**Kick-off: floor-mounted six-axis industrial robot arm**

Plants that load machine tools, cut and laser-weld have asked us for a robot that they can run and repair themselves. Their fitters have hand tools and a hoist, and can't send an arm away for a failed motor or a flat battery. We plan 400 arms a year. The control cabinet is a separate project.

**Work**
- Payload 35 kg, with its centre of mass up to 100 mm ahead of the tool face, or 120 mm off the last axis at that face.
- Reach 1870 mm, from the base axis to the wrist centre.
- Repeatability 0.05 mm.
- Range and speed from base to tool, with the upper arm upright and the forearm level at zero:

| Axis | Range | Speed, at least |
|---|---|---|
| 1 | full turn | 180°/s |
| 2 | 85° back, 140° forward | 190°/s |
| 3 | 70° down, 180° up | 210°/s |
| 4 | 180° each way | 420°/s |
| 5 | 115° each way | 360°/s |
| 6 | 320° each way | 480°/s |

- Axes 1 to 3 need end stops that hold against the drive's full torque.

**Fit**
- Mass up to 300 kg.
- Feet within a 420 mm square, on M16 anchors. Connections may stand out behind.
- Forearm up to 210 mm wide, to enter machine doors.
- The customers' tools have a 45 mm spigot 8 mm long, M5 screws at 22.5° steps on a 56 mm circle, and a 5 mm pin in the top place.

**Surroundings and supply**
- IP54, and IP67 at the wrist.
- Three-phase 380 V, 8 kVA.
- An arm stored unpowered for two years must still know its position. Any battery is changed from outside.
- Motors are changed with the arm on its anchors.

We have our own machining, sheet-metal, moulding and assembly shops, and regular suppliers of castings, forgings, extrusions, gears, heat treatment, coatings, electronics and catalogue drive parts.

**Design reasoning**

## What a stretched arm asks of each axis

The reach is split into 150 mm from the base axis to the shoulder, 800 mm of upper arm, and a forearm 903 mm long set 175 mm above the elbow axis: 150 + 800 + √(903² + 175²) = 1870 mm. The tool face lies 120 mm beyond the wrist centre.

I estimate the links at 57 kg (upper arm), 27 kg (elbow), 20 kg (forearm) and 5 kg (wrist). With the load 100 mm ahead of the face:

- Shoulder: (57×0.35 + 27×0.86 + 20×1.42 + 5×1.77 + 35×1.94) × 9.81 = 1455 N m.
- Elbow: (27×0.06 + 20×0.62 + 5×0.97 + 35×1.14) × 9.81 = 576 N m.
- Bend, and roll with the wrist bent square: (35×0.22 + 5×0.05) × 9.81 = 78 N m.
- Tool turn: 35 × 9.81 × 0.12 = 41 N m.

## Where the motors go

| Question | Chosen | Rejected, and why |
|---|---|---|
| Weight of the arm | The shoulder motor holds it | A counterweight 0.3 m behind the axis would need 1455 / (9.81 × 0.3) = 494 kg, and the whole arm may weigh 300 |
| Elbow drive | Motor on the elbow axis; its 7 kg cost the shoulder 55 N m | A parallel rod from the shoulder passes dead centre within 180°, and the elbow needs 250° |
| Wrist drive | Two motors in the forearm, with belts | Motors behind the elbow need nested shafts, which fill the cable bore and must be stripped for repair. Ours add only (2.0×0.56 + 1.6×0.66) × 9.81 = 21 N m at the elbow |
| Base drive | Hollow reducer, motor beside it | A motor on the axis blocks the bore, and the leads would wind round the outside for a full turn |
| Upper arm | Ductile iron | Aluminium in the same section bends about 2.4 times as far |

## Torque and speed

| Axis | Held, N m | Drive, rated / peak | Ratio | Axis speed | Motor speed / limit, rpm |
|---|---|---|---|---|---|
| 1 | none | 980 / 2450 | 123.6 | 202°/s | 4160 / 4300 |
| 2 | 1455 | 1450 / 4000 | 121 | 211°/s | 4260 / 4300 |
| 3 | 576 | 600 / 1500 | 121 | 234°/s | 4720 / 5000 |
| 4 | 78 | 84 / 250 | 63.3 | 470°/s | 4960 / 6000 |
| 5 | 78 | 82 / 178 | 88 | 405°/s | 5940 / 6000 |
| 6 | 41 | 51 / 127 | 60 | 535°/s | 5350 / 6000 |

Cycloidal reducers take the three heavy axes. Strain wave units take the wrist, where room is short. Bending the wrist also turns axis 6, so the controller must correct for it.

## Joints that carry the arm

The waist reducer's own bearings carry everything above them. They allow 3920 N m of tilting, and 7840 N m in an emergency stop. The shoulder's 4000 N m peak is over the first figure, so the controller must limit acceleration with the arm stretched.

Fifteen M10 screws hold the upper arm to the shoulder reducer by friction: 15 × 39 kN × 0.15 × 0.08 m = 7.0 kN m, against 4.0. A pilot centres each heavy joint. A dowel in a radial slot only clocks it, so the dowel's radius needs no close tolerance.

At the forearm's root the load tilts the joint by (20×0.40 + 5×0.75 + 35×0.91) × 9.81 = 430 N m at rest. At the elbow's peak it is about 430 × 1500 / 576 = 1100 N m. A crossed roller bearing, 80 × 120 × 16 mm, takes this beside the roll reducer and bears 2080 N m. Its seat is turned to the reducer's measured height, so that the two bearings don't preload each other.

## A full turn, and then a stop

A fixed stop would cost the base part of its turn. A pin under the turret therefore pushes a swinging lever, which meets its block about 1.4° past 180° either way. The drive pushes the pin along its circle with 2450 / 0.167 = 14.7 kN. The lever's flank then stands at about 45° to that push, so the pin sees about 21 kN. At 24 mm from the turret's face that is 21 400 × 24 / 1045 = 491 MPa in the 22 mm pin, and about as much at the 20 mm groove for its set screw. Quenched and tempered steel yields at about 750. A 20 mm shank would see 21 400 × 24 / 785 = 650 MPa, which is close to that. The pin is a slip fit held by a set screw, so a bent one can be changed. It is plain from end to end, since a thicker head would cut into the full turn and catch on the drum when the pin is drawn out. The boss leaves 5 mm of iron round it, as its upper end presses there about as hard as the lever does below. All this needs the cabinet to hold the waist motor to about 18 A: its 30 A peak would give 30 × 1.35 × 123.6 × 0.8 = 4000 N m, and 800 MPa in the pin.

Shoulder and elbow stop on polyurethane buffers 2° past their range. The shoulder's buffer takes 4000 / 0.15 = 27 kN, or 38 MPa, and the elbow's 1500 / 0.105 = 14.3 kN, or 29 MPa. That is far too much for polyurethane of 92 Shore A, so each needs a metal shoulder beside it, which isn't in the model yet. The elbow's cast lug bends under 14 300 × 22 / 1800 = 175 MPa, about the yield of A356-T6, and must be thicker.

## A forearm that enters a door

Both wrist motors lie across the forearm. The longer is 132 mm behind its flange. Seated 56 mm from the middle, it reaches 76 mm out on the other side, into the crown of the cover. The crowns set the width of 186 mm. Each motor plate slides 14 mm toward the wrist, so that the belt slips over the pulley flanges, and 3 mm back to tension it.

## Leads that twist

The harness rises through a fixed tube in the waist. A lip seal runs on the tube and keeps grease from the leads. They twist 180° in 600 mm at the base, or 300° per metre, and 200° in 580 mm at the roll axis, or 345° per metre. The cable allows 360. Between turret and elbow, a 28 mm conduit runs inside the upper arm.

## Pieces at 400 a year

This volume pays for patterns and drilling jigs, but not for die-casting tools of this size. Sand casting asks for 1.5° of draft, 3 mm of stock on machined faces, and cores that can be held and emptied.

| Pieces | Material | Process |
|---|---|---|
| Base | cast iron | sand cast, milled |
| Turret, upper arm | ductile iron | sand cast, milled |
| Elbow housing and cover, forearm, side covers, wrist body | aluminium A356 | sand cast, milled |
| Nose ring, forearm spacer, bearing cap | aluminium 6061-T6 | turned, drilled |
| Gear case / connector plate | aluminium 6061-T6 | milled / laser cut |
| Forearm hub, bearing retainer, cable tube, bevel cartridge | steel C45 | turned; running seats ground |
| Stop block and lever | steel C45 | milled |
| Tool flange, stop pin, cross shaft | steel 42CrMo4 | turned |
| Four spur gears | steel 16MnCr5 | hobbed, case hardened; flanks ground outside |
| Tube liner, cable sleeve | acetal | turned |
| Motor plates, bottom plate | steel S235 | laser cut, zinc plated |
| Gaskets, cable grommet | nitrile rubber | cut from sheet |
| Battery board | FR4 | etched, placed |

Motors with brakes and absolute encoders, reducers, bearings, seals, belts, mitre gears and connectors are bought.

## Building it, and repairing it

1. Screw the waist reducer under the turret, lower both over the cable tube, and screw the carrier from inside the base.
2. Add the stop, the waist motor, the shoulder drive and the upper arm.
3. Build the elbow with both its drives on a bench, then hang it on the arm.
4. Set the forearm on its hub. Its six neck screws are tightened by a long driver through holes in the fork's root, which are then plugged.
5. Fit the wrist, its motors and belts. Draw in the harness, grease, and close the covers.

Eleven M4 screws open each belt side and eight M5 the roll drive. The shoulder, elbow and waist motors are reached from outside. The cell sits under a screw cap behind the base.

## Check against the brief

| Target | Verdict |
|---|---|
| 35 kg, load 100 mm ahead | To be confirmed by weighing the links. Holding still at full stretch, axis 2 asks 1455 / 121 = 12 N m of a motor rated at 15, and its brake must hold as much. Lifting there takes 5 N m more than the 1450 tabled, which is 15 × 121 less a fifth lost in the reducer; that lasts moments, and is well within the peak. Axes 3 to 5 have the torque, with only 4 to 7% to spare; the tilting ratings of the two wrist reducers' bearings are still to be confirmed |
| 35 kg, load 120 mm off axis | Met on axis 6: 41 of 51 N m |
| Reach | Met: 1870 mm |
| Repeatability | To be tested |
| Ranges | Met: 180° each way; 98° and 160°; 80° and 200°; 200°, 130° and 360° each way |
| Speeds | Met, as tabled; axes 2 and 5 run within about 1% of their motors' limits |
| End stops | Not met yet: the pin sees 491 MPa of a yield of about 750, but only with the waist motor's current limited; the buffers are overloaded and need metal shoulders, and the elbow thicker lugs. Then to be tested. None is meant to survive a crash at full speed undamaged |
| Mass | Not shown until the first arm is weighed: 260 kg rated, 40 kg under the limit |
| Feet | Met: 374 mm square, eight M16 holes |
| Forearm width | Met: 186 mm |
| Tool pattern | Met: 45 mm recess 9 mm deep, fifteen M5 and a 5 mm pin hole. It isn't an ISO pattern, so other tools need an adapter |
| IP54, IP67 | To be tested |
| 380 V, 8 kVA | Voltage met: at 190°/s the motor of axis 2, the nearest to its limit, induces 351 × 3830 / 4300 = 313 V of the 382 available. Power to be tested on real cycles: the six motors add up to 9.8 kW, so they can't all run at rating together |
| Two years unpowered | Met: 8.5 Ah / 0.4 mA = 2.4 years; the board's capacitor bridges a cell change |
| Repair on the anchors | Met for motors, belts and cell. The arm must be propped or hung from the hoist before a shoulder or elbow motor comes off, and the tool removed before a roll or wrist motor does, as the brake goes with the motor |

Weak spots that are still open:
- Most machined edges of the castings are left square, and need breaking by hand until chamfers are added to the milling.
- The roll reducer's face O-ring will need hand fitting on some arms, as a 0.1 mm gap at the hub leaves it only 13% squeezed. Its groove must be 1.1 mm deep, not 1.2.
- The forearm's wall thickens into its lower rails. I will cut up the first casting there to look for voids.

## A shoulder that can trap

A finger can reach the shoulder reducer's case beside the moving arm, and the lugs that the buffers run against. The manual and a label on the turret therefore demand a fenced cell with an interlocked gate, and at most 250 mm/s while someone teaches the arm inside it. The label is stuck on over the paint, and isn't drawn in the model.

design.py (build123d, millimetres) builds the pieces and their assembly, and ends with product, the parts list, where each made piece names the folder of its shop programs. Its other words: bodies: what moves as one, the first standing still; joins: how the copies of a body hold; joints: a tree, each at 0 in the pose drawn; stops: copies that meet at the end of a range; couples: gears, screws, belts and cables; followers: pushed along until they touch; cables: drawn only; order: each copy with the way it comes from, and how far; show: about six seconds of the product at work; stands: false if it is held, hung or bolted down; mounted: what a wall, door or bench holds; pushed: stays until it is moved on; yearly: how many are made in a year; spec: the ratings, loads, sizes and flows of such a product; drives: what moves each axis; tools: tool points with their payload; unit: two parts of one bought reducer or screw. Part 1 of 5:

FILE: design.py
"""Six-axis industrial arm: 35 kg payload, 1870 mm reach, 260 kg."""
import functools
import math
from bisect import bisect
from itertools import accumulate
from typing import NamedTuple

from build123d import *


# ---------------------------------------------------------------- axes and pose
SHOULDER_X, SHOULDER_Z = 150, 507  # J2 ahead of J1 and above the floor
ARM_L = 800  # J2 to J3
ELBOW_RISE = 175  # J3 to the J4 axis
FORE_L = 903  # J3 to the wrist centre, along J4
HAND_L = 120  # wrist centre to the flange face
LEAN, LIFT = 9, 10.2  # upper arm behind the upright, forearm above the level
RANGES = {"J1": (-180, 180), "J2": (-98, 160), "J3": (-80, 200), "J4": (-200, 200), "J5": (-130, 130), "J6": (-360, 360)}  # from the zero marks
OVERRUN = 2  # the buffers of J2 and J3 touch so far beyond the range
STOCK = 3  # machining stock on the castings
DRAFT = 1.5
PLAY, GRIP = 0.04, 0.03  # a spigot is so much under its bore, a pressed shaft so much over it
TIGHT = 0.02  # the seat of a pressed bearing ring is so much under it
SLOPE = math.tan(math.radians(DRAFT))

# ---------------------------------------------------------------- base
FOOT_HALF, FOOT_T, FOOT_PAD, FOOT_PAD_R = 187, 24, 88, 19  # corner pads
PLATE_HALF, PLATE_Z, PLATE_RISE = 166, 6, 3  # the plate between the pads stands clear of the floor, and above them
DRUM_R, DRUM_TOP_R, DECK_Z = 162, 156, 197
DRUM_FLARE = 30  # height of the blend from the drum into the plate
BOX_X, BOX_HALF, BOX_Z = -222, 99, 195  # connector box
BASE_WALL, DECK_T = 10, 20
EARTH_PAD = (-181, 75, 38, 28, 5)  # x, z, length, height, rise
EARTH_BOSS = (-181, 116, 28)  # x, z, diameter
PORT_R, PORT_Z, PORT_ANGLE, PORT_BOSS_D = 162, 175, -74, 28  # grease drain
MARK_W, MARK_H, MARK_X = 24, 15, 159  # zero mark of J1
STOP_X = -202  # pivot of the swinging J1 stop

# ---------------------------------------------------------------- turret
DISC_R, DISC_Z, DISC_TOP = 152, 240, 256
FLOOR_Z, COLLAR_R, COLLAR_Z = 322, 54, 343
BARREL_R, BARREL_NEAR, BARREL_FAR = 130, -62, 25  # J2 housing
WEB_Y, WINDOW_HALF, WINDOW_TOP = -10, 49, 432
HULL = [(250, -149, 150, 149, 0), (270, -147, 168, 146, 0), (296, -140, 190, 138, 0), (325, -131, 222, 127, 0), (380, -110, 250, 106, 0),
        (445, -81, 250, 82, 10), (508, -46, 240, 62, 40), (560, -2, 230, 50, 80), (600, 64, 220, 42, 120)]  # z, rear, front, half width, widest at
SKIRT = {-160: (131, [(262, 440), (215, 385), (150, 335), (95, 297), (40, 255)]), -62: (133.5, [(274, 445), (246, 395), (203, 349), (150, 310), (80, 255)]),
         0: (135, [(280, 441), (258, 391), (222, 344), (171, 297), (118, 255)]), 160: (131, [(275, 442), (254, 393), (219, 347), (169, 301), (113, 255)])}  # y: top radius, underside
SCOOP = [(-99, FLOOR_Z), (140, FLOOR_Z), (193, 357), (214, 379), (190, 420), (150, 507), (40, 640), (-70, 545), (-27, 505), (-72, 405)]  # the hollow beside the web
LUG_X, LUG_Y, LUG_Z, LUG_W, LUG_H = 64, -178, 267, 36, 25  # lugs for the transport brackets
FLOOR_PAD = (-10, 50, 5, -118)  # x, width, rise, outer y
PIN_X, PIN_D, PIN_L, PIN_BLOCK = 167, 22, 29, (38, 34)  # J1 stop pin, and the block that holds it
STOP2, STOP2_R, STOP2_ANGLES = (34, 31, -105), 150, (270, 215)  # J2 stop lugs: width, height, outer y; their radius, and the angles of the forward and the backward one
MOTOR1_R, MOTOR1_ANGLE, MOTOR1_Z, MOTOR1_PAD = 96, 82, 339, 134  # place of the J1 motor

# ---------------------------------------------------------------- upper arm (z along the arm from J2)
ARM_SPLIT, ARM_BACK = -143, -126  # widest line and inner face
ARM_HEADS = (105, 80)  # radius at J2 and at J3
ARM_FLANK = [(100, 88), (200, 69), (300, 54), (400, 47), (500, 47), (600, 53), (700, 65)]  # z, half width
ARM_INSET = [(ARM_SPLIT, 0), (-185, 3.5), (-240, 14)]  # y, narrower by
ARM_FACE = [(-110, -149), (0, -176), (140, -208), (260, -225), (440, -234), (620, -229), (700, -217), (800, -191), (890, -156)]  # z, y of the bowed outer face
ARM_SEATS, ARM_NECKS, ARM_FLOORS = (-96, -88), (101, 75), (-118, -116)  # at J2 and at J3
ARM_RECESS = [(0, 94, 100, 38), (ARM_L, 71, ARM_L - 118, 20)]  # centre and radius of the round end, then of the tip
ARM_BOSS_R, ARM_BOSS_ANGLES = 78, (30, 150)  # lifting bosses in the lower recess
ARM_PADS, ARM_PAD = [(181, -227), (622, -238)], (46, 28, 35)  # z and y; length, height, hole spacing
ARM_FLUTE = [(190, 31, 1), (230, 30, 6), (300, 27, 9), (400, 24, 9), (500, 23, 9), (570, 24, 8), (615, 24, 3)]  # z, half width that its arc would have if 9 deep, depth
ARM_STOPS = {"J2": (0, 36, -80), "J3": (ARM_L, 28, -69)}  # wedges on the inner face that carry the buffers: z of the axis, height, y
ARM_TAB = (57, 143, 18, 12, -108)  # on the front edge: x, z, width, height, y
ARM_WAY = [(100, 58, -189), (200, 52, -207), (300, 40, -212), (400, 33, -216), (500, 33, -216), (600, 39, -213), (715, 50, -202)]  # cable passage: z, half width, outer y

# ---------------------------------------------------------------- elbow (x along J4 from J3)
BOSS3_R, BOSS3_NEAR, BOSS3_FAR = 93, -60, 28
NOSE_R, NOSE_X = 82, 202
ELBOW_ROWS = [(-98, -10, 190, 70, 2.8), (-40, -30, 248, 78, 2.8), (30, -20, 257, 82, 2.8), (80, 10, 257, 82, 2.8), (108, 38, 257, 82, 2.7), (130, 60, 257, 82, 2.5),
              (150, 76, 257, 82, 2.25), (175, 88, 257, 82, 2.08), (NOSE_X + STOCK + 1, 93, 257, 82, 2)]  # x, keel, crown, half width, fullness below
ELBOW_THROAT = {BOSS3_NEAR - STOCK: (BOSS3_R, -6, 101), -32: (BOSS3_R + 1, -19, 124), 0: (BOSS3_R + 2, -23, 133), BOSS3_FAR + STOCK: (BOSS3_R + 1, -22, 130)}  # y: radius, angle of the tangent, x at its top
ELBOW_BACK = [(-95, -10), (-92, 62), (-78, 112), (-55, 152), (-26, 189), (12, 225), (48, 249), (95, 270)]  # outline over the cover
ELBOW_SIDE = (52, 0.09, 0.08)  # the flat sides: half width at J3, growth along x and z
SEAM_AT, SEAM_ANGLE = (-58, 112), 50  # face of the rear cover
ELBOW_RIBS = [(168, 0, 148), (180, 9, 160), (192, 20, 161), (204, 33, 156)]  # z, from, to
ELBOW_PADS, ELBOW_PAD_Z, ELBOW_PAD_HALF = (113, 182), 261, 41
ELBOW_LUG, ELBOW_LUG_R, ELBOW_LUGS = (20, 27, -88), 105, (25, 53)  # J3 stop lugs, as those of J2: the one that stops it folding, then the upward one
CHIN_X, CHIN_Z, CHIN_D = 161, 70, 26  # drain of the elbow's room
INLET_AT, OUTLET_AT, INLET_Y, GLAND_D = (45, 132), (-8, 128), 70, 32  # cable bosses on the far side

# ---------------------------------------------------------------- forearm (x as for the elbow, z from the J4 axis)
NECK_R, RING_X, SPACER_X, FORE_X = 76, 204, 241, 269
FORE_H, FORE_W, CHEEK_Y = 62, 85, 72  # half height, half width, face of the covers
FORE_ROWS = [(FORE_X - STOCK - 1, 76, 76, 2), (300, 75, 76, 2.05), (340, 71, 79, 2.5), (385, 66.5, 83, 3.6), (430, 63.5, FORE_W, 5.5), (520, FORE_H, FORE_W, 8)]  # x, half height, half width, fullness
COVER_X, CROWN_Y, CROWN_H = 431, 93, 36
GASKET_SHEET, GASKET_T = 0.6, 0.5  # all flat gaskets, as cut and as squeezed
FORK_X, FORK_HALF, PIVOT_Y, PIVOT_R = 778, 57, 49, 54  # root and inner faces of the fork, pivot bosses
FORK_WALL = 14
FORK_BOSS = (20, 5, 11)  # at the foot of the root: diameter, rise, height
TIP_X = FORE_L + 3  # centre of the round end of the fork


# ================================================================ drawing aids
def at_x(x, way=1):
    return Plane((x, 0, 0), x_dir=(0, way, 0), z_dir=(way, 0, 0))


def at_y(y, way=-1, x=0, z=0):
    return Plane((x, y, z), x_dir=(-way, 0, 0), z_dir=(0, way, 0))


def at_z(z, way=1, x=0, y=0):
    return Plane((x, y, z), x_dir=(1, 0, 0), z_dir=(0, 0, way))


def polar(r, angle, x=0, y=0):
    return (x + r * math.cos(math.radians(angle)), y + r * math.sin(math.radians(angle)))


def ring(pcd, count, start=0):
    return [polar(pcd / 2, start + 360 * k / count) for k in range(count)]


def corners(a, b):
    return [(a, b), (-a, b), (-a, -b), (a, -b)]


def section(plane, half, low, high, mid, n_low=2, n_high=2, lean=0):
    """A closed, full outline: half wide at the height mid, from low to high. n is 2 for an ellipse, 8 for nearly square; lean is its draft."""
    fine = []
    for k in range(401):
        c, s = math.cos(k * math.pi / 400), math.sin(k * math.pi / 400) * (0 < k < 400)
        n, reach = (n_high, high - mid) if c > 0 else (n_low, low - mid)
        u = half * s ** (2 / n)
        fine.append(Vector(u, mid + (reach - math.copysign(lean * u, reach)) * abs(c) ** (2 / n)))
    run = [0, *accumulate((b - a).length for a, b in zip(fine, fine[1:]))]
    spots = [(bisect(run, s := run[-1] * k / 20) - 1, s) for k in range(1, 20)]
    points = [fine[0], *(fine[i] + (fine[i + 1] - fine[i]) * ((s - run[i]) / (run[i + 1] - run[i])) for i, s in spots), fine[-1]]
    sides = [Edge.make_spline([Vector(side * p.X, p.Y) for p in points], [Vector(side * way, -lean).normalized() * (run[-1] / 20) for way in (1, -1)],
                              parameters=list(range(21)), scale=False) for side in (1, -1)]
    return plane * Wire(sides)


def even(rows, count):
    """Rows at even steps, on curves that pass through the given rows and never overshoot them."""
    steps = [b[0] - a[0] for a, b in zip(rows, rows[1:])]
    rates = [[(v - u) / h for u, v in zip(a, b)] for a, b, h in zip(rows, rows[1:], steps)]
    slopes = [rates[0], *([2 * p * q / (p + q) if p * q > 0 else 0 for p, q in zip(a, b)] for a, b in zip(rates, rates[1:])), rates[-1]]
    out = []
    for i in range(count):
        s, k = i * sum(steps) / (count - 1), 0
        while k < len(steps) - 1 and s > steps[k]:
            s, k = s - steps[k], k + 1
        t, h = s / steps[k], steps[k]
        out.append([(1 + 2 * t) * (1 - t) ** 2 * a + t * (1 - t) ** 2 * h * p + t * t * (3 - 2 * t) * b + t * t * (t - 1) * h * q
                    for a, b, p, q in zip(rows[k], rows[k + 1], slopes[k], slopes[k + 1])])
    return out


def boss(plane, d, height, x=0, y=0, mode=Mode.ADD, draft=DRAFT):
    """A round boss on a plane, d across at its top; a negative draft widens it toward the top."""
    with Locations(plane * Pos(x, y)):
        Cone(d / 2 + height * math.tan(math.radians(draft)), d / 2, height, align=(Align.CENTER, Align.CENTER, Align.MIN), mode=mode)


def block(plane, width, depth, height, x=0, y=0, r=3, turn=0, mode=Mode.ADD, draft=DRAFT):
    """A pad with round corners on a plane, width by depth at its top."""
    grow = height * math.tan(math.radians(draft))
    with BuildSketch(plane * Pos(x, y) * Rot(0, 0, turn)) as foot:
        RectangleRounded(width + 2 * grow, depth + 2 * grow, r + grow)
    with BuildSketch(plane * Pos(x, y, height) * Rot(0, 0, turn)) as top:
        RectangleRounded(width, depth, r)
    loft([foot.sketch, top.sketch], ruled=True, mode=mode)


def egg(plane, a, ra, b, rb, bulge=0):
    """Two circles, about the points a and b, joined by their tangents, or by arcs that meet them bulge degrees further out."""
    way = math.degrees(math.atan2(b[1] - a[1], b[0] - a[0]))
    side = math.degrees(math.acos((ra - rb) / math.dist(a, b)))
    p, q, r, s = polar(ra, way + side + bulge, *a), polar(ra, way - side - bulge, *a), polar(rb, way - side + bulge, *b), polar(rb, way + side - bulge, *b)
    flanks = [Edge.make_tangent_arc(u, polar(1, way + k * (side + bulge - 90)), v) if bulge else Edge.make_line(u, v) for u, v, k in ((q, r, -1), (p, s, 1))]
    return plane * Face(Wire([Edge.make_three_point_arc(p, polar(ra, way + 180, *a), q), flanks[0], Edge.make_three_point_arc(r, polar(rb, way, *b), s), flanks[1]]))


def outline(plane, points, r=0):
    """A polygon on a plane, its corners rounded by r."""
    face = Face(Wire.make_polygon(points))
    return plane * (face.fillet_2d(r, face.vertices()) if r else face)


def turned(profile, mode=Mode.ADD):
    """Revolves a half section, given as (radius, z) corners."""
    revolve(outline(Plane.XZ, profile), Axis.Z, mode=mode)


def rod(d, z0, z1, x=0, y=0, mode=Mode.ADD):
    with Locations((x, y, (z0 + z1) / 2)):
        Cylinder(d / 2, abs(z1 - z0), mode=mode)


def stepped(steps, start=0, inside=False, edge=0.5):
    """The line of a turned outside or bore, upward from start: (diameter, z at its end) for each step, and its last diameter too if it tapers. Edges that stand out are chamfered."""
    line, way, ends = [], -1 if inside else 1, [step[2] if step[2:] else step[0] for step in steps]
    for k, (d, z, *taper) in enumerate(steps):
        low, r = steps[k - 1][1] if k else start, d / 2
        first, last = k == 0 or way * (d - ends[k - 1]) > 2.5 * edge, k == len(steps) - 1 or way * (d - steps[k + 1][0]) > 2.5 * edge
        line += [(r - way * edge, low), (r, low + edge)] if first and d and edge and not taper else [(r, low)]
        line += [(r, z - edge), (r - way * edge, z)] if last and d and edge and not taper else [(ends[k] / 2, z)]
    return list(dict.fromkeys(line))


def shaft(outside, inside=None, start=0, edge=0.5):
    """A turned body from the steps of its outside and of its bore."""
    turned(stepped(outside, start, edge=edge) + stepped(inside or [(0, outside[-1][1])], start, True, edge)[::-1])


def flank(module, teeth, backlash, low):
    """Radii and half angles of one involute tooth of 20 degrees, from the radius low to its tip."""
    pitch = module * teeth / 2
    base = pitch * math.cos(math.radians(20))
    unwound = lambda r: math.tan(a := math.acos(min(1, base / r))) - a
    radii = [max(low, base) + (pitch + module - max(low, base)) * k / 4 for k in range(5)]
    return [(r, math.degrees((math.pi * module / 2 - backlash) / 2 / pitch + unwound(pitch) - unwound(r))) for r in radii]


def hobbed(module, teeth, z0, z1, backlash):
    """Cuts the gaps of a spur gear; a tooth stands on +x."""
    root, side, step = module * (teeth / 2 - 1.25), flank(module, teeth, backlash, module * (teeth / 2 - 1.25)), 360 / teeth
    edges = []
    for k in range(teeth):
        left, right = [polar(r, k * step + a) for r, a in side], [polar(r, (k + 1) * step - a) for r, a in side]
        floor = [polar(root, k * step + side[0][1]), polar(root, (k + 1) * step - side[0][1])] if side[0][0] > root + 0.01 else []
        over = [polar(side[-1][0] + 1, (k + 1) * step - side[-1][1]), polar(side[-1][0] + 1, k * step + side[-1][1])]
        lines = [[left[0], *floor, right[0]], [right[-1], *over, left[-1]]]
        edges.append([Edge.make_spline([Vector(p) for p in left]), Edge.make_spline([Vector(p) for p in right]), *(Edge.make_line(a, b) for line in lines for a, b in zip(line, line[1:]))])
    extrude([Pos(0, 0, z0) * Face(Wire(gap)) for gap in edges], amount=z1 - z0, dir=(0, 0, 1), mode=Mode.SUBTRACT)


KEYS = {12: (4, 2.5, 1.8), 14: (5, 3, 2.3), 19: (6, 3.5, 2.8), 22: (6, 3.5, 2.8)}  # DIN 6885: width, depth in the shaft and in the hub


def hub_keyway(d, z0, z1):
    width, _, depth = KEYS[d]
    with Locations(((d / 2 + depth) / 2, 0, (z0 + z1) / 2)):
        Box(d / 2 + depth, width, abs(z1 - z0), mode=Mode.SUBTRACT)


def key_seat(d, z, length):
    """The keyway in a shaft along z, on its +x side."""
    width, depth, _ = KEYS[d]
    return Cut("keyway", Plane((d / 2 - depth, 0, z), x_dir=(0, 0, 1), z_dir=(1, 0, 0)), (length, width, width / 2 - 0.01), depth + 1)


# ================================================================ machined features
PITCH = {3: 0.5, 4: 0.7, 5: 0.8, 6: 1, 8: 1.25, 10: 1.5, 12: 1.75}
CLEAR = {3: 3.4, 4: 4.5, 5: 5.5, 6: 6.6, 8: 9, 10: 11, 12: 13.5}
HEAD = {3: 5.5, 4: 7, 5: 8.5, 6: 10, 8: 13, 10: 16, 12: 18}
LEAD_IN = 0.5
GLAND_DEPTH, GLAND_WIDTH = 0.8, 1.35  # of an O-ring's cord: squeezed by 20%, the groove 73% full
NOTCH_W, NOTCH_L, NOTCH_DEPTH = 5, 10, 2.5  # zero marks. At zero the two notches of an axis lie in one plane, and a gauge plate drops into both
CARRIER_DOWEL, DOWEL_SUNK = (10, 24), 14  # ISO 2338, pressed so far into the carriers of J1 to J3
SLOT_L, SLOT_DEPTH = 14, 11  # its slot in the casting


class Cut(NamedTuple):
    """A milled face, seat or pocket. Its floor lies on the plane, and the metal is taken away up to the height above it."""
    name: str
    plane: Plane
    size: object  # a diameter, or (length, width, corner radius)
    height: float
    kind: str = "pocket"  # "face" is open all round, "seat" is a fit, "through" has no floor, "back" is reached through a bore, "slot" takes a dowel
    cored: float = 0  # diameter of the opening that is there already
    mouth: float = 0  # height of the rim that takes a lead-in chamfer


class Holes(NamedTuple):
    """Holes of one size that start on the plane."""
    name: str
    plane: Plane
    spots: list
    d: float
    depth: float
    pitch: float = 0  # tapped
    through: bool = False
    sink: tuple = ()  # counterbore or spot face: diameter, and how far the metal stands above the plane
    reamed: bool = False
    point: float = 0.18  # length of the drill's point, in diameters

    @property
    def core(self):
        return round((self.d - self.pitch) * 10 + 0.01) / 10

    @property
    def drilled(self):
        return self.depth + (0 if self.through else math.ceil(2 * self.pitch))


def tapped(name, plane, spots, m, depth, through=False, pitch=0, sink=()):
    return Holes(name, plane, spots, m, depth, pitch or PITCH[m], through, sink)


def clearance(name, plane, spots, m, depth, sunk=0):
    return Holes(name, plane, spots, CLEAR[m], depth, through=True, sink=(math.ceil(HEAD[m] + 1), sunk) if sunk else ())


def dowelled(name, plane, spots, d, depth, through=False):
    return Holes(name, plane, spots, d, depth, through=through, reamed=True)


def dowel_slot(name, face, spot):
    """The slot for a carrier's dowel. It points to the middle of the face: the pilot centres the carrier, and the dowel only clocks it."""
    width, angle = CARRIER_DOWEL[0] + PLAY, math.degrees(math.atan2(spot[1], spot[0]))
    return Cut(name, Plane(face * Pos(*spot, -SLOT_DEPTH) * Rot(0, 0, angle)), (SLOT_L, width, width / 2 - 0.01), SLOT_DEPTH, "slot")


def sealed_seat(name, face, d, depth, cord, kind="seat", cored=0):
    """A pilot in a face, and the step at its mouth that takes an O-ring."""
    step = GLAND_DEPTH * cord
    return [Cut(name, face.offset(-depth), d, depth, kind, cored, depth - step), Cut(f"{name} O-ring", face.offset(-step), d + 2 * GLAND_WIDTH * cord, step, cored=d)]


def grease_port(name, plane, spots, way, d=6, through=True, sink=(), **more):
    """The thread of an M10 x 1 plug, and the passage behind it."""
    return [tapped(name, plane, spots, 10, 10, pitch=1, sink=sink), Holes(f"{name} passage", plane, spots, d, way, through=through, **more)]


def notch(name, face, x, y, length, stock=0, depth=NOTCH_DEPTH):
    """A zero mark, milled length deep into a face, at its rim. The rim lies at x or y from the face's origin."""
    out = lambda rim: rim and rim + math.copysign(NOTCH_L / 2 - depth, rim)
    return Cut(name, Plane(face * Pos(out(x), out(y), -length)), (*((NOTCH_L, NOTCH_W) if x else (NOTCH_W, NOTCH_L)), NOTCH_W / 2 - 0.1), length + stock)


def mill(*cuts):
    for cut in cuts:
        if isinstance(cut.size, tuple):
            with BuildSketch(cut.plane) as pocket:
                RectangleRounded(*cut.size)
            extrude(pocket.sketch, amount=cut.height, mode=Mode.SUBTRACT)
            continue
        r, lead = cut.size / 2, [(cut.size / 2, cut.mouth - LEAD_IN), (cut.size / 2 + LEAD_IN, cut.mouth), (cut.size / 2 + LEAD_IN, cut.mouth + 0.1), (cut.size / 2, cut.mouth + 0.1)]
        half = [(0, 0), (r, 0), *(lead if cut.mouth else []), (r, max(cut.height, cut.mouth + 0.2)), (0, max(cut.height, cut.mouth + 0.2))]
        add(cut.plane * Solid.revolve(outline(Plane.XZ, half), 360, Axis.Z), mode=Mode.SUBTRACT)


def drill(*patterns):
    for h in patterns:
        top = [(0, h.sink[1] + 0.2), (h.sink[0] / 2, h.sink[1] + 0.2), (h.sink[0] / 2, 0), (h.d / 2, 0)] if h.sink else [(0, 0.2), (h.d / 2, 0.2)]
        if h.through:
            end = [(h.d / 2, -h.depth - 0.2), (0, -h.depth - 0.2)]
        elif h.pitch:
            end = [(h.d / 2, -h.depth), (h.core / 2, -h.depth), (h.core / 2, -h.drilled), (0, -h.drilled - h.core * h.point)]
        else:
            end = [(h.d / 2, -h.depth), (0, -h.depth - h.d * h.point * (not h.reamed))]
        tool = Solid.revolve(outline(Plane.XZ, top + end), 360, Axis.Z)
        add([h.plane * Pos(*spot) * tool for spot in h.spots], mode=Mode.SUBTRACT)


def threads(*patterns):
    ends = lambda h, spot, z: [round(v, 3) for v in h.plane.from_local_coords((*spot, z))]
    return [{"male": False, "d": h.d, "pitch": h.pitch, "from": ends(h, spot, 0), "to": ends(h, spot, -h.depth)} for h in patterns if h.pitch for spot in h.spots]


# ================================================================ outer bodies of the castings, with their machining stock
def base_plan(z, r, half, back):
    with BuildSketch(at_z(z)) as plan:
        Circle(r)
        with Locations((back / 2, 0)):
            Rectangle(-back, 2 * half)
        fillet(vertices().filter_by(lambda v: back + 10 < v.X < 0), 20)
    return plan.sketch


@functools.cache
def base_body():
    pad = FOOT_HALF - FOOT_PAD / 2
    with BuildPart() as base:
        loft([base_plan(FOOT_T, DRUM_R, BOX_HALF + 1.5, BOX_X - STOCK - 2), base_plan(BOX_Z, DRUM_TOP_R, BOX_HALF - 1.5, BOX_X - 2)], ruled=True)  # drum and connector box
        fillet(faces().sort_by(Axis.Z)[-1].edges(), 3)
        boss(at_z(BOX_Z), 2 * DRUM_TOP_R - 30, DECK_Z + STOCK - BOX_Z, draft=30)  # deck
        block(at_z(FOOT_T, -1), 130, 2 * BOX_HALF + 2.5, FOOT_T - PLATE_Z, x=BOX_X + 65 - STOCK + 0.5, r=4)
        block(at_z(FOOT_T, -1), 2 * PLATE_HALF, 2 * PLATE_HALF, FOOT_T - PLATE_Z, r=30)
        for size in ((2 * PLATE_HALF - 1, 2 * pad - FOOT_PAD), (2 * pad - FOOT_PAD, 2 * PLATE_HALF - 1)):
            block(at_z(FOOT_T), *size, PLATE_RISE, draft=8)
        with BuildSketch(Plane.XZ) as flare:
            with BuildLine():
                blend = TangentArc((DRUM_R - 1.2, FOOT_T + DRUM_FLARE), (PLATE_HALF - 0.5, FOOT_T), tangent=(0.06, -1))
                Polyline(blend @ 1, (DRUM_R - 5, FOOT_T), (DRUM_R - 5, FOOT_T + DRUM_FLARE), blend @ 0)
            make_face()
        revolve(flare.sketch, Axis.Z)
        for x, y in corners(pad, pad):  # feet
            block(at_z(FOOT_T, -1), FOOT_PAD - 1, FOOT_PAD - 1, FOOT_T + STOCK, x, y, r=FOOT_PAD_R)
        block(at_z(BOX_Z - 5), 34, 106, DECK_Z + STOCK - BOX_Z + 5, x=STOP_X)  # seat of the stop block
        x, z, length, height, rise = EARTH_PAD
        block(at_y(5 - BOX_HALF), length, height, rise + 5, x, z, draft=8)
        x, z, d = EARTH_BOSS
        boss(at_y(5 - BOX_HALF), d, 8, x, z, draft=8)
        boss(port_plane().offset(-11), PORT_BOSS_D, 13, draft=8)
        block(at_x(MARK_X - 9), MARK_W, MARK_H, 9, 0, DECK_Z - 10, r=2)  # zero mark
    return base.part


def port_plane():
    return Plane((*polar(PORT_R, PORT_ANGLE), PORT_Z), x_dir=(*polar(1, PORT_ANGLE + 90), 0), z_dir=(*polar(1, PORT_ANGLE), 0))


def skirt_outline(y):
    """The turret seen along J2: the round top of the shoulder housing, and the skirt that sweeps down to the disc."""
    r, under = SKIRT[y]
    front, top = (SHOULDER_X + r, SHOULDER_Z), polar(r, 140, SHOULDER_X, SHOULDER_Z)
    back = [under[-1], (under[-1][0] - 5, DISC_Z), (-170, DISC_Z), (-170, top[1]), top]
    return at_y(y) * Wire([Edge.make_three_point_arc(top, (SHOULDER_X, SHOULDER_Z + r), front),
                           Edge.make_spline([Vector(p) for p in (front, *under)], [Vector(0, -1), Vector(under[-1]) - Vector(under[-2])]),
                           *(Edge.make_line(a, b) for a, b in zip(back, back[1:]))])


@functools.cache
def turret_body():
    near, far = BARREL_NEAR - STOCK, BARREL_FAR + STOCK
    side = Solid.make_loft([skirt_outline(y) for y in (-160, -62, 0)]).fuse(Solid.make_loft([skirt_outline(y) for y in (0, 160)], ruled=True))
    with BuildPart() as turret:
        add(Solid.make_loft([section(Plane((0, 0, z), x_dir=(0, -1, 0)), w, x0, x1, mid) for z, x0, x1, w, mid in even(HULL, 14)]))
        extrude(outline(at_y(far), [(60, 280), (300, 280), (300, 660), (-10, 660), (35, 560)]), amount=far - near - 4, dir=(0, -1, 0))
        add(side, mode=Mode.INTERSECT)
        with BuildSketch(at_z(DISC_Z)):  # the far side is flat above the floor, and round below it
            with Locations((150, far + 100)):
                Rectangle(300, 200)
            Circle(DISC_R - 6, mode=Mode.SUBTRACT)
        extrude(amount=400, mode=Mode.SUBTRACT)
        extrude(outline(Plane.YZ, [(far, FLOOR_Z), (200, FLOOR_Z - 172 * SLOPE), (200, 700), (far, 700)]), amount=320, both=True, mode=Mode.SUBTRACT)
        scoop = outline(at_y(WEB_Y), SCOOP, 10)
        add(Solid.make_loft([scoop.outer_wire(), Pos(0, -170, 0) * scoop.outer_wire().offset_2d(170 * SLOPE)], ruled=True), mode=Mode.SUBTRACT)
        for way in (-1, 1):  # window for the leads
            block(at_y(40 * way, -way), 2 * WINDOW_HALF, WINDOW_TOP - COLLAR_Z, 40, 0, (WINDOW_TOP + COLLAR_Z) / 2, r=8, mode=Mode.SUBTRACT)
        boss(at_y(0), 2 * BARREL_R, -near, SHOULDER_X, SHOULDER_Z)
        turned([(0, DISC_Z - 9), (DISC_R, DISC_Z - 9), (DISC_R, DISC_TOP), (DISC_R - 17, 290), (110, 312), (COLLAR_R, 312), (COLLAR_R, COLLAR_Z - 3), (COLLAR_R - 3, COLLAR_Z + 0.5), (0, COLLAR_Z + 3)])  # disc and collar
        for x, way in corners(LUG_X, 1):
            block(at_y(112 * way, way, x, LUG_Z), LUG_W, LUG_H, -112 - LUG_Y, r=2, draft=1)
        x, width, rise, y = FLOOR_PAD
        block(at_y(10 - COLLAR_R, -1, x, FLOOR_Z - rise), width, 4 * rise, 10 - COLLAR_R - y)
        width, height, y = STOP2
        for angle in STOP2_ANGLES:
            block(at_y(0, -1, SHOULDER_X, SHOULDER_Z), height, width, -y, *polar(STOP2_R, angle), r=2, turn=angle)
        half, reach = width / 2 + 1, -BARREL_NEAR - 2
        rib = outline(at_y(0, -1, SHOULDER_X, FLOOR_Z), [(-half, -6), (0, -6), (half, 8), (half, 69), (-half, 69)], 2).outer_wire()  # under the forward lug
        add(Solid.make_loft([rib.offset_2d(reach * SLOPE), Pos(0, -reach, 0) * rib], ruled=True))
        block(at_y(0, -1, SHOULDER_X, SHOULDER_Z), height, 2 * half + 4, reach, *polar(BARREL_R + 4, STOP2_ANGLES[1]), r=2, turn=STOP2_ANGLES[1])  # root of the backward one
        rod(PIN_D + 10, DISC_Z, 315, PIN_X)  # boss of the stop pin, with its web and the zero mark
        for way in (-1, 1):
            block(at_y(0, way, PIN_X - 20, 279), 40, 66, 10, r=2)
            block(at_y(0, way, PIN_X, (DISC_Z - 9 + DISC_TOP) / 2), PIN_BLOCK[0], DISC_TOP - DISC_Z + 8, PIN_BLOCK[1] / 2, r=2)
        x, y = polar(MOTOR1_R, MOTOR1_ANGLE)
        block(at_y(far - 4, 1, x, MOTOR1_Z - 17.5), MOTOR1_PAD, 38, y + MOTOR1_PAD / 2 - far + 4, r=4, draft=1.3)  # pad of the J1 motor
        for way in (-1, 1):  # draft in the stock under the disc
            split(bisect_by=Plane((0, 0, DISC_Z - 5), z_dir=(0, -way * 0.018, 1)), keep=Keep.TOP)
    return turret.part


def arm_outline(y, inset):
    """The upper arm seen along its axes: two round heads and the waisted flanks between them."""
    low, high = ARM_HEADS[0] - inset, ARM_HEADS[1] - inset
    a, b = polar(low, 8), polar(high, -8, 0, ARM_L)
    flank = [a, *((w - inset, z) for z, w in ARM_FLANK), b]
    flanks = [Edge.make_spline([Vector(s * x, z) for x, z in flank], [Vector(s * u, v) for u, v in (polar(1, 98), polar(1, 82))]) for s in (1, -1)]
    return at_y(y) * Wire([flanks[0], Edge.make_three_point_arc(b, (0, ARM_L + high), (-b[0], b[1])), flanks[1], Edge.make_three_point_arc((-a[0], a[1]), (0, -low), a)])


def arm_beyond():
    """All that lies outside the bowed outer face."""
    line = [Vector(-150, y, z) for z, y in ARM_FACE]
    back = [line[-1], Vector(-150, -300, line[-1].Z), Vector(-150, -300, line[0].Z), line[0]]
    return Solid.extrude(Face(Wire([Edge.make_spline(line), *(Edge.make_line(a, b) for a, b in zip(back, back[1:]))])), (300, 0, 0))


BUFFERS = {"J2": (30, 15, 8), "J3": (25, 15, 6)}


def stop_faces(joint):
    """The two faces of a wedge on the arm, each parallel to the lug that its buffer meets: the middle of the face, and the angle that it looks to."""
    low, high = RANGES[joint][0] - OVERRUN, RANGES[joint][1] + OVERRUN
    lug, r, angles = (STOP2, STOP2_R, (STOP2_ANGLES[0] + high, STOP2_ANGLES[1] + low)) if joint == "J2" else (ELBOW_LUG, ELBOW_LUG_R, (ELBOW_LUGS[0] + low, ELBOW_LUGS[1] + high))
    sides = (1, -1) if joint == "J2" else (-1, 1)
    return [(polar(lug[0] / 2 + BUFFERS[joint][1] + 0.5, angle + 90 * side, *polar(r, angle, 0, ARM_STOPS[joint][0])), angle - 90 * side) for angle, side in zip(angles, sides)]


@functools.cache
def arm_body():
    face = {round(z): y for z, y in even(ARM_FACE, 101)}
    with BuildPart() as arm:
        add(Solid.make_loft([arm_outline(y, inset) for y, inset in ARM_INSET]))
        add(Solid.make_loft([arm_outline(ARM_SPLIT, 0), arm_outline(ARM_SPLIT + 9, 2.5), arm_outline(ARM_BACK, 9)]))
        add(arm_beyond(), mode=Mode.SUBTRACT)
        add(Solid.make_loft([Wire.make_circle(r := (w * w + 81) / 18, Plane((0, face[round(z, -1)] + depth - r, z))) for z, w, depth in ARM_FLUTE]), mode=Mode.SUBTRACT)
        for z, seat, neck in zip((0, ARM_L), ARM_SEATS, ARM_NECKS):
            boss(at_y(ARM_SPLIT, 1, 0, z), 2 * neck, seat + STOCK - ARM_SPLIT)
        for (z, r, tip, tip_r), floor in zip(ARM_RECESS, ARM_FLOORS):
            loft([egg(at_y(y), (0, z), r + grow, (0, tip), tip_r + grow, 14) for y, grow in ((ARM_SPLIT, -1.5), (-240, 1.5))], mode=Mode.SUBTRACT)
            boss(at_y(ARM_SPLIT, 1, 0, z), 2 * r - 5, floor - ARM_SPLIT, mode=Mode.SUBTRACT)
        boss(at_y(ARM_FLOORS[0]), 34, 29)  # hub, ribs and lifting bosses at J2
        for angle in (30, 150, 270):
            block(at_y(ARM_FLOORS[0]), 88, 9, 27, *polar(52, angle), r=2, turn=angle)
        for angle in ARM_BOSS_ANGLES:
            boss(at_y(ARM_FLOORS[0]), 28, 63, *polar(ARM_BOSS_R, angle))
            block(at_y(ARM_FLOORS[0]), 14, 18, 50, *polar(89, angle), r=2, turn=angle)
        for r, d in ((46, 20), (82, 22)):
            boss(at_y(ARM_FLOORS[0]), d, 29, 0, -r)
        block(at_y(ARM_FLOORS[0]), 16, 12, 26, 0, -90, r=2)
        boss(at_y(ARM_FLOORS[1]), 24, 58, 0, ARM_L)  # hub and ribs at J3
        for angle, height in ((90, 42), (205, 56), (335, 56)):
            block(at_y(ARM_FLOORS[1]), 68, 5, height, *polar(39, angle, 0, ARM_L), r=2, turn=angle)
        for joint, (_, height, y) in ARM_STOPS.items():
            wedge = outline(at_y(y), [polar(height / 2, looks + turn, *middle) for middle, looks in stop_faces(joint) for turn in (-90, 90)], 2).outer_wire()
            add(Solid.make_loft([Pos(0, ARM_BACK - 4 - y, 0) * wedge.offset_2d((y - ARM_BACK + 4) * SLOPE), wedge], ruled=True))
        x, z, width, height, y = ARM_TAB
        block(at_y(ARM_SPLIT, 1, x, z), width, height, y - ARM_SPLIT, r=2)
        for z, y in ARM_PADS:
            block(at_y(y + 19), *ARM_PAD[:2], 19, 0, z, draft=4)
    return arm.part


def elbow_loft(rows):
    return Solid.make_loft([section(at_x(x), w, low, high, high - w, n) for x, low, high, w, n in even(rows, 21)])


def elbow_side(way):
    half, along, up = ELBOW_SIDE
    return Plane((0, way * half, 0), z_dir=(-along, way, -up))


def seam_plane(off=0):
    """The face of the rear cover: x across the elbow, y up the slope."""
    u, v = polar(1, SEAM_ANGLE + 90)
    return Plane((SEAM_AT[0], 0, SEAM_AT[1]), x_dir=(0, -1, 0), z_dir=(u, 0, v)).offset(off)


def elbow_behind(wall=0):
    """All that lies behind the elbow's rounded back."""
    sections = []
    for y, sag in ((-90, 11), (0, 0), (90, 11)):
        line = [Vector(x, y, z) + Vector(1, 0, -0.6).normalized() * (sag + wall) for x, z in ELBOW_BACK]
        back = [line[-1], Vector(line[-1].X, y, 320), Vector(-150, y, 320), Vector(-150, y, line[0].Z), line[0]]
        sections.append(Wire([Edge.make_spline(line), *(Edge.make_line(a, b) for a, b in zip(back, back[1:]))]))
    return Solid.make_loft(sections)


@functools.cache
def elbow_skin():
    with BuildPart() as skin:
        add(elbow_loft(ELBOW_ROWS))
        for way in (-1, 1):
            split(bisect_by=elbow_side(way), keep=Keep.BOTTOM)
        add(elbow_behind(), mode=Mode.SUBTRACT)
    return skin.part


def throat_outline(y):
    """The J3 boss, whose front sweeps up into the barrel."""
    r, angle, x = ELBOW_THROAT[y]
    front, rear, top = polar(r, angle), polar(r, 150), (x, 85)
    return at_y(y) * Wire([Edge.make_three_point_arc(rear, (0, -r), front), Edge.make_line(front, top), Edge.make_line(top, (40, 100)), Edge.make_line((40, 100), (-45, 85)), Edge.make_line((-45, 85), rear)])


@functools.cache
def elbow_body():
    with BuildPart() as elbow:
        add(elbow_skin())
        for way in (-1, 1):  # draft in the stock on the cover's face
            split(bisect_by=Plane(seam_plane(STOCK + 0.5) * Rot(0, 1.2 * way, 0)), keep=Keep.BOTTOM)
        boss(at_y(100, -1), 2 * BOSS3_R - 24, 100 - BOSS3_FAR - STOCK, mode=Mode.SUBTRACT)  # room for the J3 motor
        throat = [throat_outline(y) for y in ELBOW_THROAT]
        add([Solid.make_loft(throat[:3]), Solid.make_loft(throat[2:], ruled=True)])
        half, along, up = ELBOW_SIDE
        for way in (-1, 1):
            for z, x0, x1 in ELBOW_RIBS:
                x = (x0 + x1) / 2
                block(Plane((x, way * (half + along * x + up * z - 7), z), x_dir=(1, way * along, 0), z_dir=(-along, way, 0)), x1 - x0, 4, 12, r=1.5, draft=9)
            for x in ELBOW_PADS:
                block(at_y(0, way, x, ELBOW_PAD_Z - 20), 20, 40, ELBOW_PAD_HALF, r=3, draft=1)
        for angle in ELBOW_LUGS:
            block(at_y(0), ELBOW_LUG[1], ELBOW_LUG[0], -ELBOW_LUG[2], *polar(ELBOW_LUG_R, angle), r=2, turn=angle, draft=1)
        boss(at_z(CHIN_Z + 27, -1), CHIN_D, 29, CHIN_X, draft=18)
        for (x, z), d in ((INLET_AT, 46), (OUTLET_AT, GLAND_D + 10)):
            boss(at_y(45, 1, x, z), d, INLET_Y + 2 - 45, draft=3)
        for way in (-1, 1):  # draft in the stock on the nose
            split(bisect_by=Plane((NOSE_X + STOCK + 0.5, 0, 0), z_dir=(1, way * 0.02, 0)), keep=Keep.BOTTOM)
    return elbow.part


@functools.cache
def forearm_skin():
    wires = [section(at_x(x), w, -h, h, 0, n, n, SLOPE * min(1, n - 2)) for x, h, w, n in even(FORE_ROWS, 14)]
    straight = Face(wires[-1])
    with BuildPart() as skin:
        add(Solid.make_loft(wires))
        extrude(straight, amount=TIP_X - FORE_ROWS[-1][0], dir=(1, 0, 0))
        revolve((Pos(TIP_X - FORE_ROWS[-1][0], 0, 0) * straight).split(Plane.XY, Keep.TOP), Axis((TIP_X, 0, 0), (0, 1, 0)), 180)
    return skin.part


def stadium(plane, x0, x1, half):
    """Round at the wrist, about x1; square with small corners at x0."""
    face = Face(Wire([Edge.make_line((x0, -half), (x1, -half)), Edge.make_three_point_arc((x1, -half), (x1 + half, 0), (x1, half)),
                      Edge.make_line((x1, half), (x0, half)), Edge.make_line((x0, half), (x0, -half))]))
    return plane * face.fillet_2d(12, face.vertices().group_by(Axis.X)[0])


# ================================================================ bought parts
@functools.cache
def make_screw(m, length):
    """ISO 4762 socket cap screw."""
    edge, socket = min(0.6, 0.12 * m), {3: 2.5, 4: 3, 5: 4, 6: 5, 8: 6, 10: 8, 12: 10}[m]
    with BuildPart() as screw:
        turned([(0, -length), (m / 2 - edge, -length), (m / 2, edge - length), (m / 2, 0), (HEAD[m] / 2, 0), (HEAD[m] / 2, 0.9 * m), (HEAD[m] / 2 - 0.09 * m, m), (0, m)])
        with BuildSketch(at_z(m)):
            RegularPolygon(socket / 2, 6, major_radius=False)
        extrude(amount=-0.55 * m, mode=Mode.SUBTRACT)
    return screw.part


@functools.cache
def make_washer(bore, d, thickness):
    with BuildPart() as washer:
        shaft([(d, thickness)], [(bore, thickness)], edge=0)
    return washer.part


@functools.cache
def make_dowel(d, length):
    with BuildPart() as dowel:
        shaft([(d, length)], edge=d / 10)
    return dowel.part


@functools.cache
def make_key(d, length):
    """DIN 6885 A parallel key for a shaft of diameter d, lying on the floor of its keyway."""
    width = KEYS[d][0]
    with BuildPart() as key:
        with BuildSketch():
            SlotOverall(length - 0.1, width)
        extrude(amount=width)
    return key.part


@functools.cache
def make_o_ring(bore, cord):
    with BuildPart() as o_ring:
        Torus((bore + cord) / 2, cord / 2)  # drawn round, as it is before it is squeezed
    return o_ring.part


def o_ring_groove(bore, cord, way, z=0):
    """The groove of an O-ring in a face at z, whose metal lies on that side."""
    wall, floor = bore / 2 + GLAND_WIDTH * cord, z + way * GLAND_DEPTH * cord
    turned([(bore / 2, z), (wall, z), (wall, floor), (bore / 2, floor)], Mode.SUBTRACT)


RACE_W, RACE_DEPTH = 3, 0.3  # the groove in which the balls hold the two rings together


@functools.cache
def make_bearing_ring(bore, d, width, outer):
    """One ring of a sealed ball or roller bearing."""
    between = round(bore + 0.32 * (d - bore), 1)  # balls, rollers and seals are drawn as part of the outer ring
    with BuildPart() as bearing:
        play = 0.06 if outer else 0
        race = [(between + play, (width - RACE_W + play) / 2), (between - 2 * RACE_DEPTH + play, (width + RACE_W - play) / 2), (between + play, width)]
        shaft([(d, width)] if outer else race, race if outer else [(bore, width)], edge=0.3)
    return bearing.part


@functools.cache
def make_lip_seal(bore, d, width):
    with BuildPart() as seal:
        turned([(bore / 2 + 1, 0), (d / 2, 0), (d / 2, width), (d / 2 - 1.5, width), (d / 2 - 1.5, 1.5), (bore / 2 + 2.5, 1.5), (bore / 2 + 2, width - 1), (bore / 2, width - 1), (bore / 2, width - 2)])
    return seal.part


@functools.cache
def make_plug():
    """DIN 908 screw plug M10 x 1."""
    with BuildPart() as plug:
        shaft([(10, 0), (14, 3)], start=-8, edge=0.4)
        with BuildSketch(at_z(3)):
            RegularPolygon(2.5, 6, major_radius=False)
        extrude(amount=-5, mode=Mode.SUBTRACT)
    return plug.part

@functools.cache
def make_taper_plug(d=10, length=8, socket=5):
    """DIN 906 plug, which sinks into its port."""
    with BuildPart() as plug:
        shaft([(d, 0)], start=-length, edge=0.4)
        with BuildSketch():
            RegularPolygon(socket / 2, 6, major_radius=False)
        extrude(amount=-length / 2, mode=Mode.SUBTRACT)
    return plug.part


CLIP_TAB, CLIP_BAND = 1.6, 2  # both ends of a P-clip's band, and the band with its lining


def clip_eye(d, width, m):
    """The middle of a P-clip's loop, from its screw."""
    return (d / 2 + CLIP_BAND + m + 1, 0, d / 2 + CLIP_BAND)


@functools.cache
def make_p_clip(d, width, m):
    """Rubber-lined P-clip, lying on z = 0 with its loop along y."""
    x, _, z = clip_eye(d, width, m)
    with BuildPart() as clip:
        with BuildSketch(Plane.XZ):
            with Locations((-width / 2, 0)):
                Rectangle(x + width / 2, CLIP_TAB, align=Align.MIN)
            with Locations((x, z)):
                Circle(z)
                Circle(d / 2, mode=Mode.SUBTRACT)
        extrude(amount=width / 2, both=True)
        drill(clearance("screw", at_z(CLIP_TAB), [(0, 0)], m, CLIP_TAB))
    return clip.part


@functools.cache
def make_buffer(d, height, m):
    """Buffer with a stud."""
    with BuildPart() as buffer:
        shaft([(m, 0), (d, height)], start=-1.5 * m)
    return buffer.part


@functools.cache
def make_circlip():
    """DIN 471 circlip for a 12 shaft."""
    with BuildPart() as clip:
        with BuildSketch():
            with Locations((-0.4, 0)):
                Circle(7.6)
            with Locations((7.3, 2.2), (7.3, -2.2)):
                Circle(1.6)
                Circle(0.7, mode=Mode.SUBTRACT)
            Circle(11.5 / 2, mode=Mode.SUBTRACT)
            with Locations((7, 0)):
                Rectangle(6, 1.4, mode=Mode.SUBTRACT)
        extrude(amount=1)
    return clip.part


PLUG_THREAD = 6  # a lead's plug is screwed so far on its socket


class Motor(NamedTuple):
    """An AC servo motor with brake and encoder. Its flange lies on z = 0, its shaft points to +z, and its angled sockets stand on -x."""
    name: str
    size: float
    notch: float  # half width of the flats between the screw channels
    length: float
    cap: tuple  # encoder cap: diameter, length
    flange: float
    pilot: tuple
    pcd: float
    screw: int
    shaft: tuple  # diameter, length, key length, end thread
    socket: tuple  # threads of the power and of the encoder socket, and the way that they point
    grams: int
    cord: float  # of the O-ring round its pilot

    @property
    def holes(self):
        return ring(self.pcd, 4, 45)

    @property
    def brake_z(self):
        return -round(0.78 * self.length)

    @property
    def key(self):
        return key_seat(self.shaft[0], self.shaft[1] - self.shaft[2] / 2 - 2, self.shaft[2])

    @property
    def end(self):
        return tapped("shaft end", at_z(self.shaft[1]), [(0, 0)], self.shaft[3], 3 * self.shaft[3])

    @property
    def sockets(self):
        """The axes of the power and the encoder socket, each from its bend; those that point along the motor lie side by side."""
        *threads, way = self.socket
        heights = ((self.brake_z - self.length) / 2, -self.length - self.cap[1] / 2)
        return [Plane((-self.size / 2 - d / 2 - 3, side * 0.75 * d * way[2], z), x_dir=(1, 0, 0), z_dir=way) for d, z, side in zip(threads, heights, (-1, 1))]

    def plug_seat(self, socket):
        """Where the mouth of a lead's plug lies."""
        return self.sockets[socket].offset(self.socket[socket] / 2 + 2)


BIG = Motor("AC servo motor 130 frame, 3.1 kW, 400 V, 15 N m at 11 A and 2000 rpm, 4300 rpm at most, with shaft seal, 24 V brake and absolute encoder", 130, 44, 201, (84, 32), 16, (110, 6), 145, 8, (22, 55, 32, 6), (23, 17, (0, -1, 0)), 14500, 2)
MID = Motor("AC servo motor 100 frame, 2 kW, 400 V, 6.4 N m at 5.6 A and 3000 rpm, 5000 rpm at most, with shaft seal, 24 V brake and absolute encoder", 102, 33, 162, (72, 28), 12, (95, 5), 115, 8, (19, 45, 28, 6), (23, 17, (0, 1, 0)), 7000, 2)
LONG = Motor("AC servo motor 60 frame, 0.6 kW, 400 V, 1.9 N m at 2.1 A and 3000 rpm, 6000 rpm at most, with shaft seal, 24 V brake and absolute encoder", 60, 19.5, 112, (52, 20), 7, (50, 3), 70, 5, (14, 30, 20, 5), (12, 12, (0, 0, 1)), 2000, 1.5)
SMALL = Motor("AC servo motor 60 frame, 0.4 kW, 400 V, 1.27 N m at 1.4 A and 3000 rpm, 6000 rpm at most, with shaft seal, 24 V brake and absolute encoder", 60, 19.5, 102, (52, 20), 7, (50, 3), 70, 5, (14, 30, 20, 5), (12, 12, (0, 0, 1)), 1600, 1.5)


def motor_frame(motor, z0, z1):
    with BuildSketch(at_z(z0)) as frame:
        Rectangle(motor.size, 2 * motor.notch)
        Rectangle(2 * motor.notch, motor.size)
        fillet(frame.vertices(), motor.size / 50)
    extrude(frame.sketch, amount=z1 - z0)


def motor_socket(motor, socket, foot):
    """An angled socket, which stands on the motor foot from its axis."""
    d, axis = motor.socket[socket], motor.sockets[socket]
    with Locations(axis * Pos(-d / 2 - 1, 0, 0)):
        Box(d / 2 + 1 - axis.origin.X - foot, d + 2, d + 2, align=(Align.MIN, Align.CENTER, Align.CENTER))
    with Locations(axis):
        Cylinder(d / 2, d / 2 + 2 + PLUG_THREAD, align=(Align.CENTER, Align.CENTER, Align.MIN))


@functools.cache
def make_lead_plug(d):
    """Round, keyed plug with a coupling nut; its key and contacts are not drawn"""
    with BuildPart() as plug:
        shaft([(d + 3.5, 0.8 * d), (d + 1, 1.6 * d), (d + 1, 2 * d, 0.7 * d)], [(d, PLUG_THREAD), (0, 2 * d)], edge=0)
    return plug.part


@functools.cache
def make_motor_stator(motor):
    journal = motor.shaft[0] + 6
    with BuildPart() as stator:
        motor_frame(motor, motor.brake_z, -motor.flange)
        with BuildSketch():
            RectangleRounded(motor.size, motor.size, motor.size / 14)
        extrude(amount=-motor.flange)
        shaft([(motor.pilot[0] - PLAY, motor.pilot[1])], start=-1)
        drill(clearance("flange", at_z(0), motor.holes, motor.screw, motor.flange))
        rod(journal + 0.06, motor.brake_z, motor.pilot[1], mode=Mode.SUBTRACT)
        rod(0.55 * motor.size + 1, motor.brake_z + 9.9, -motor.flange - 9.9, mode=Mode.SUBTRACT)
    return stator.part


@functools.cache
def make_motor_rotor(motor):
    d, length, *_ = motor.shaft
    with BuildPart() as rotor:
        shaft([(8, -motor.length), (d + 6, motor.brake_z + 10), (0.55 * motor.size, -motor.flange - 10), (d + 6, motor.pilot[1] + 1), (d, length)], start=-motor.length - 8)
        mill(motor.key)
        drill(motor.end)
    return rotor.part


@functools.cache
def make_motor_brake(motor):
    with BuildPart() as brake:
        motor_frame(motor, -motor.length, motor.brake_z)
        motor_socket(motor, 0, motor.size / 2 - 1)
        rod(motor.shaft[0] + 6.1, -motor.length, motor.brake_z, mode=Mode.SUBTRACT)
    return brake.part


@functools.cache
def make_motor_encoder(motor):
    d, length = motor.cap
    with BuildPart() as encoder:
        rod(d, -motor.length - length, -motor.length)
        fillet(edges().sort_by(Axis.Z)[0], 3)
        motor_socket(motor, 1, d / 2 - 7)
        rod(8.2, -motor.length - 9, -motor.length, mode=Mode.SUBTRACT)
        rod(motor.shaft[0] + 8, -motor.length - 1, -motor.length, mode=Mode.SUBTRACT)
    return encoder.part


# A reducer is drawn as case, output and input, without its teeth, rollers and shaft seal. Its sizes and holes are near a catalogue's, and are set to those of the unit that is ordered
class Reducer(NamedTuple):
    """A bought reducer with its own output bearing. Its flange seats on z = 0. Each part: z at its start, the steps of its outside and of its bore, and its holes."""
    name: str
    ratio: float
    case: tuple
    output: tuple
    input: tuple
    o_ring: tuple  # bore, cord, the side of z = 0 on which the flange lies
    grams: tuple


def reducer_part(part):
    start, outside, inside, holes = part
    shaft(outside, inside, start)
    drill(*holes)


@functools.cache
def make_reducer_case(name):
    reducer = REDUCERS[name]
    with BuildPart() as case:
        reducer_part(reducer.case)
        o_ring_groove(*reducer.o_ring)
    return case.part


@functools.cache
def make_reducer_output(name):
    with BuildPart() as output:
        reducer_part(REDUCERS[name].output)
        if name in FACE_RINGS:
            o_ring_groove(*FACE_RINGS[name])
    return output.part


@functools.cache
def make_reducer_input(name):
    with BuildPart() as driven:
        reducer_part(REDUCERS[name].input)
        if name in INPUT_KEYWAYS:
            hub_keyway(*INPUT_KEYWAYS[name])
        if name in INPUT_KEYS:
            mill(INPUT_KEYS[name])
    return driven.part


REDUCERS, INPUT_KEYWAYS, INPUT_KEYS = {}, {}, {}
FACE_RINGS = {}  # O-rings in the output faces: bore, cord, the side of the metal, z


# ================================================================ base and waist (J1)
CARRIER1_D, CARRIER1_Z, CARRIER1_HOLES, CARRIER1_DOWEL = 190, DECK_Z - 4, ring(150, 9, PORT_ANGLE + 20), [polar(75, PORT_ANGLE + 120)]
CASE1_D, CASE1_SPIGOT, CASE1_Z, CASE1_HOLES = 270, 210, DECK_Z + 4, ring(240, 16, MOTOR1_ANGLE + 11.25)
CASE1_SUNK = 11  # the heads of the case screws
JACK_HOLES = ring(100, 4, 45)  # screws in these press the reducer out of its pilot
UNDER_Z = CARRIER1_Z - DECK_T
SUMP_D, DRAIN_R, DRAIN_RIB = 80, 36.5, (20, 164)  # the grease gathers under the carrier, and leaves by a rib: its width and underside
EARTH_STUD, TERMINAL_T, TERMINAL_OFF, TERMINAL_L = (-52, 0), 0.8, 6.8, 13  # under the deck
TUBE_D, TUBE_BORE, LINER_BORE, LINER_COLLAR = 55, 47, 42, 8  # the tube ends level with the turret's floor
GROMMET_D, GROMMET_T, GROMMET_Z, GROMMET_GRIP, GROMMET_SLIT = 66, 12, 326, 0.4, 0.5  # its groove in the turret's collar; its holes are so much under the leads
CONDUIT_AT, CONDUIT_D = (0, -6), 28
TUBE_LEADS = [(*CONDUIT_AT, CONDUIT_D), (6, 14, 10), (16, 6, 6), (-6, 14, 10), (-16, 6, 6)]  # x, y, diameter: the conduit, then the power and encoder leads of J1 and of J2
BASE_CLIP, BASE_CLIP_Y = (30, 15, 6), 92  # it holds the harness at the end of its loop: diameter, width, screw
BOTTOM_D, BOTTOM_T, BOTTOM_Z, BOTTOM_OPENING, BOTTOM_HOLES = 323, 2, 9, 298, ring(312, 12, 15)  # plate that closes the drum
GEAR1 = (2, 74, 22)  # module, teeth of the centre gear and of the pinion
GEAR1_Z, GEAR1_W, GEAR1_PILOT, GEAR1_HOLES, BACKLASH = 268, 14, 96, ring(86, 6), 0.03  # each gear is so much thinner
# The flanks of the four spur gears are ground after hardening, which is no step of their routes
BEARING1, BEARING1_Z, SEAL1 = (70, 90, 10), 292, (TUBE_D, 72, 8)  # 6814 over the centre gear, lip seal on the tube
ANCHORS = corners(172, 150) + corners(133, 171)
PANEL, PANEL_Z, PANEL_T, PANEL_OPENING = (180, 156), 104, 8, (148, 124)  # connector plate
PANEL_HOLES = corners(81, 69) + [(-16, 69), (-16, -69)]
PANEL_FACE = Plane((BOX_X, 0, PANEL_Z), x_dir=(0, -1, 0), z_dir=(-1, 0, 0))
SOCKETS, SOCKET_LENGTHS, SOCKET_W, SOCKET_T = [(-52, 0), (20, 28)], (140, 80), 43, 4  # bulkhead housings of size 24 B for power and 6 B for signals; their hoods, 57 over the levers, stand 15 apart
BOARD, BOARD_AT, BOARD_HOLES, BOARD_RISE = (36, 62, 1.6), (53, -28), corners(14, 27), 10
CELL_PLUG_Y, ENCODER_PLUG_Y = 22, -20  # on the board
CELL, HOLDER_D, HOLDER_L, HOLDER_FLANGE, HOLDER_NECK = (26.2, 50), 32, 50, (56, 36, 3.5), 11  # a size C cell, which is changed from outside
BATTERY_AT, BATTERY_HOLES, CONTACT_T = (14, -38), [(23, 0), (-23, 0)], 0.5
STOP_BLOCK, STOP_SLOT, STOP_HOLES, STOP_SUNK = (30, 100, 38), (46, 25), [(0, -37), (0, 37)], 11
LEVER_L, LEVER_W, LEVER_T, PIVOT_D, PIVOT_L = 54, 12, 24, 12, 30
LEVER_SWING = round(math.degrees(math.atan2(STOP_SLOT[0], STOP_BLOCK[0]) + math.asin((PIVOT_D - 1 - LEVER_W / 2) / (LEVER_L - LEVER_W / 2))
                                 - math.asin((PIVOT_D - 1) * 2 / math.hypot(STOP_SLOT[0], STOP_BLOCK[0]))) - 0.05, 1)  # until its flank meets the block
PIN_SHANK, PIN_GROOVE = (PIN_D, 26), (20, 10, 5)  # a slip fit, so that a bent pin can be changed. A set screw stands in its groove: diameter, height above the turret's face, width

REDUCERS["J1"] = Reducer(
    "hollow cycloidal reducer, size 120, 36.75 to 1, 1176 N m, tilting moment 3920 N m and 7840 N m in an emergency stop, bore 59", 36.75,
    (CASE1_Z - DISC_Z, [(CASE1_D, 0), (CASE1_SPIGOT - PLAY, 16)], [(CARRIER1_D + 0.1, -22), (170, -4), (CARRIER1_D + 0.1, 16)],
     [clearance("case", at_z(CASE1_Z - DISC_Z + CASE1_SUNK, -1), [(x, -y) for x, y in CASE1_HOLES], 10, DISC_Z - CASE1_Z - CASE1_SUNK, CASE1_SUNK)]),
    (CARRIER1_Z - DISC_Z, [(CARRIER1_D - PLAY, -22.05), (169.9, -3.95), (CARRIER1_D - PLAY, 14)], [(SUMP_D, CARRIER1_Z + 3 - DISC_Z), (62, -20.05), (72.1, 14)],
     [tapped("carrier", at_z(CARRIER1_Z - DISC_Z, -1), [(x, -y) for x, y in CARRIER1_HOLES], 12, 23), dowelled("dowel", at_z(CARRIER1_Z - DISC_Z, -1), [(x, -y) for x, y in CARRIER1_DOWEL], CARRIER_DOWEL[0], DOWEL_SUNK)]),
    (-20, [(72, 16), (GEAR1_PILOT - PLAY, GEAR1_Z + 3 - DISC_Z)], [(59, GEAR1_Z + 3 - DISC_Z)], [tapped("gear", at_z(GEAR1_Z + 3 - DISC_Z), GEAR1_HOLES, 5, 11)]),
    (CASE1_SPIGOT, 3, -1), (8500, 10500, 700))
FACE_RINGS["J1"] = (SUMP_D + 3, 2, 1, CARRIER1_Z - DISC_Z)
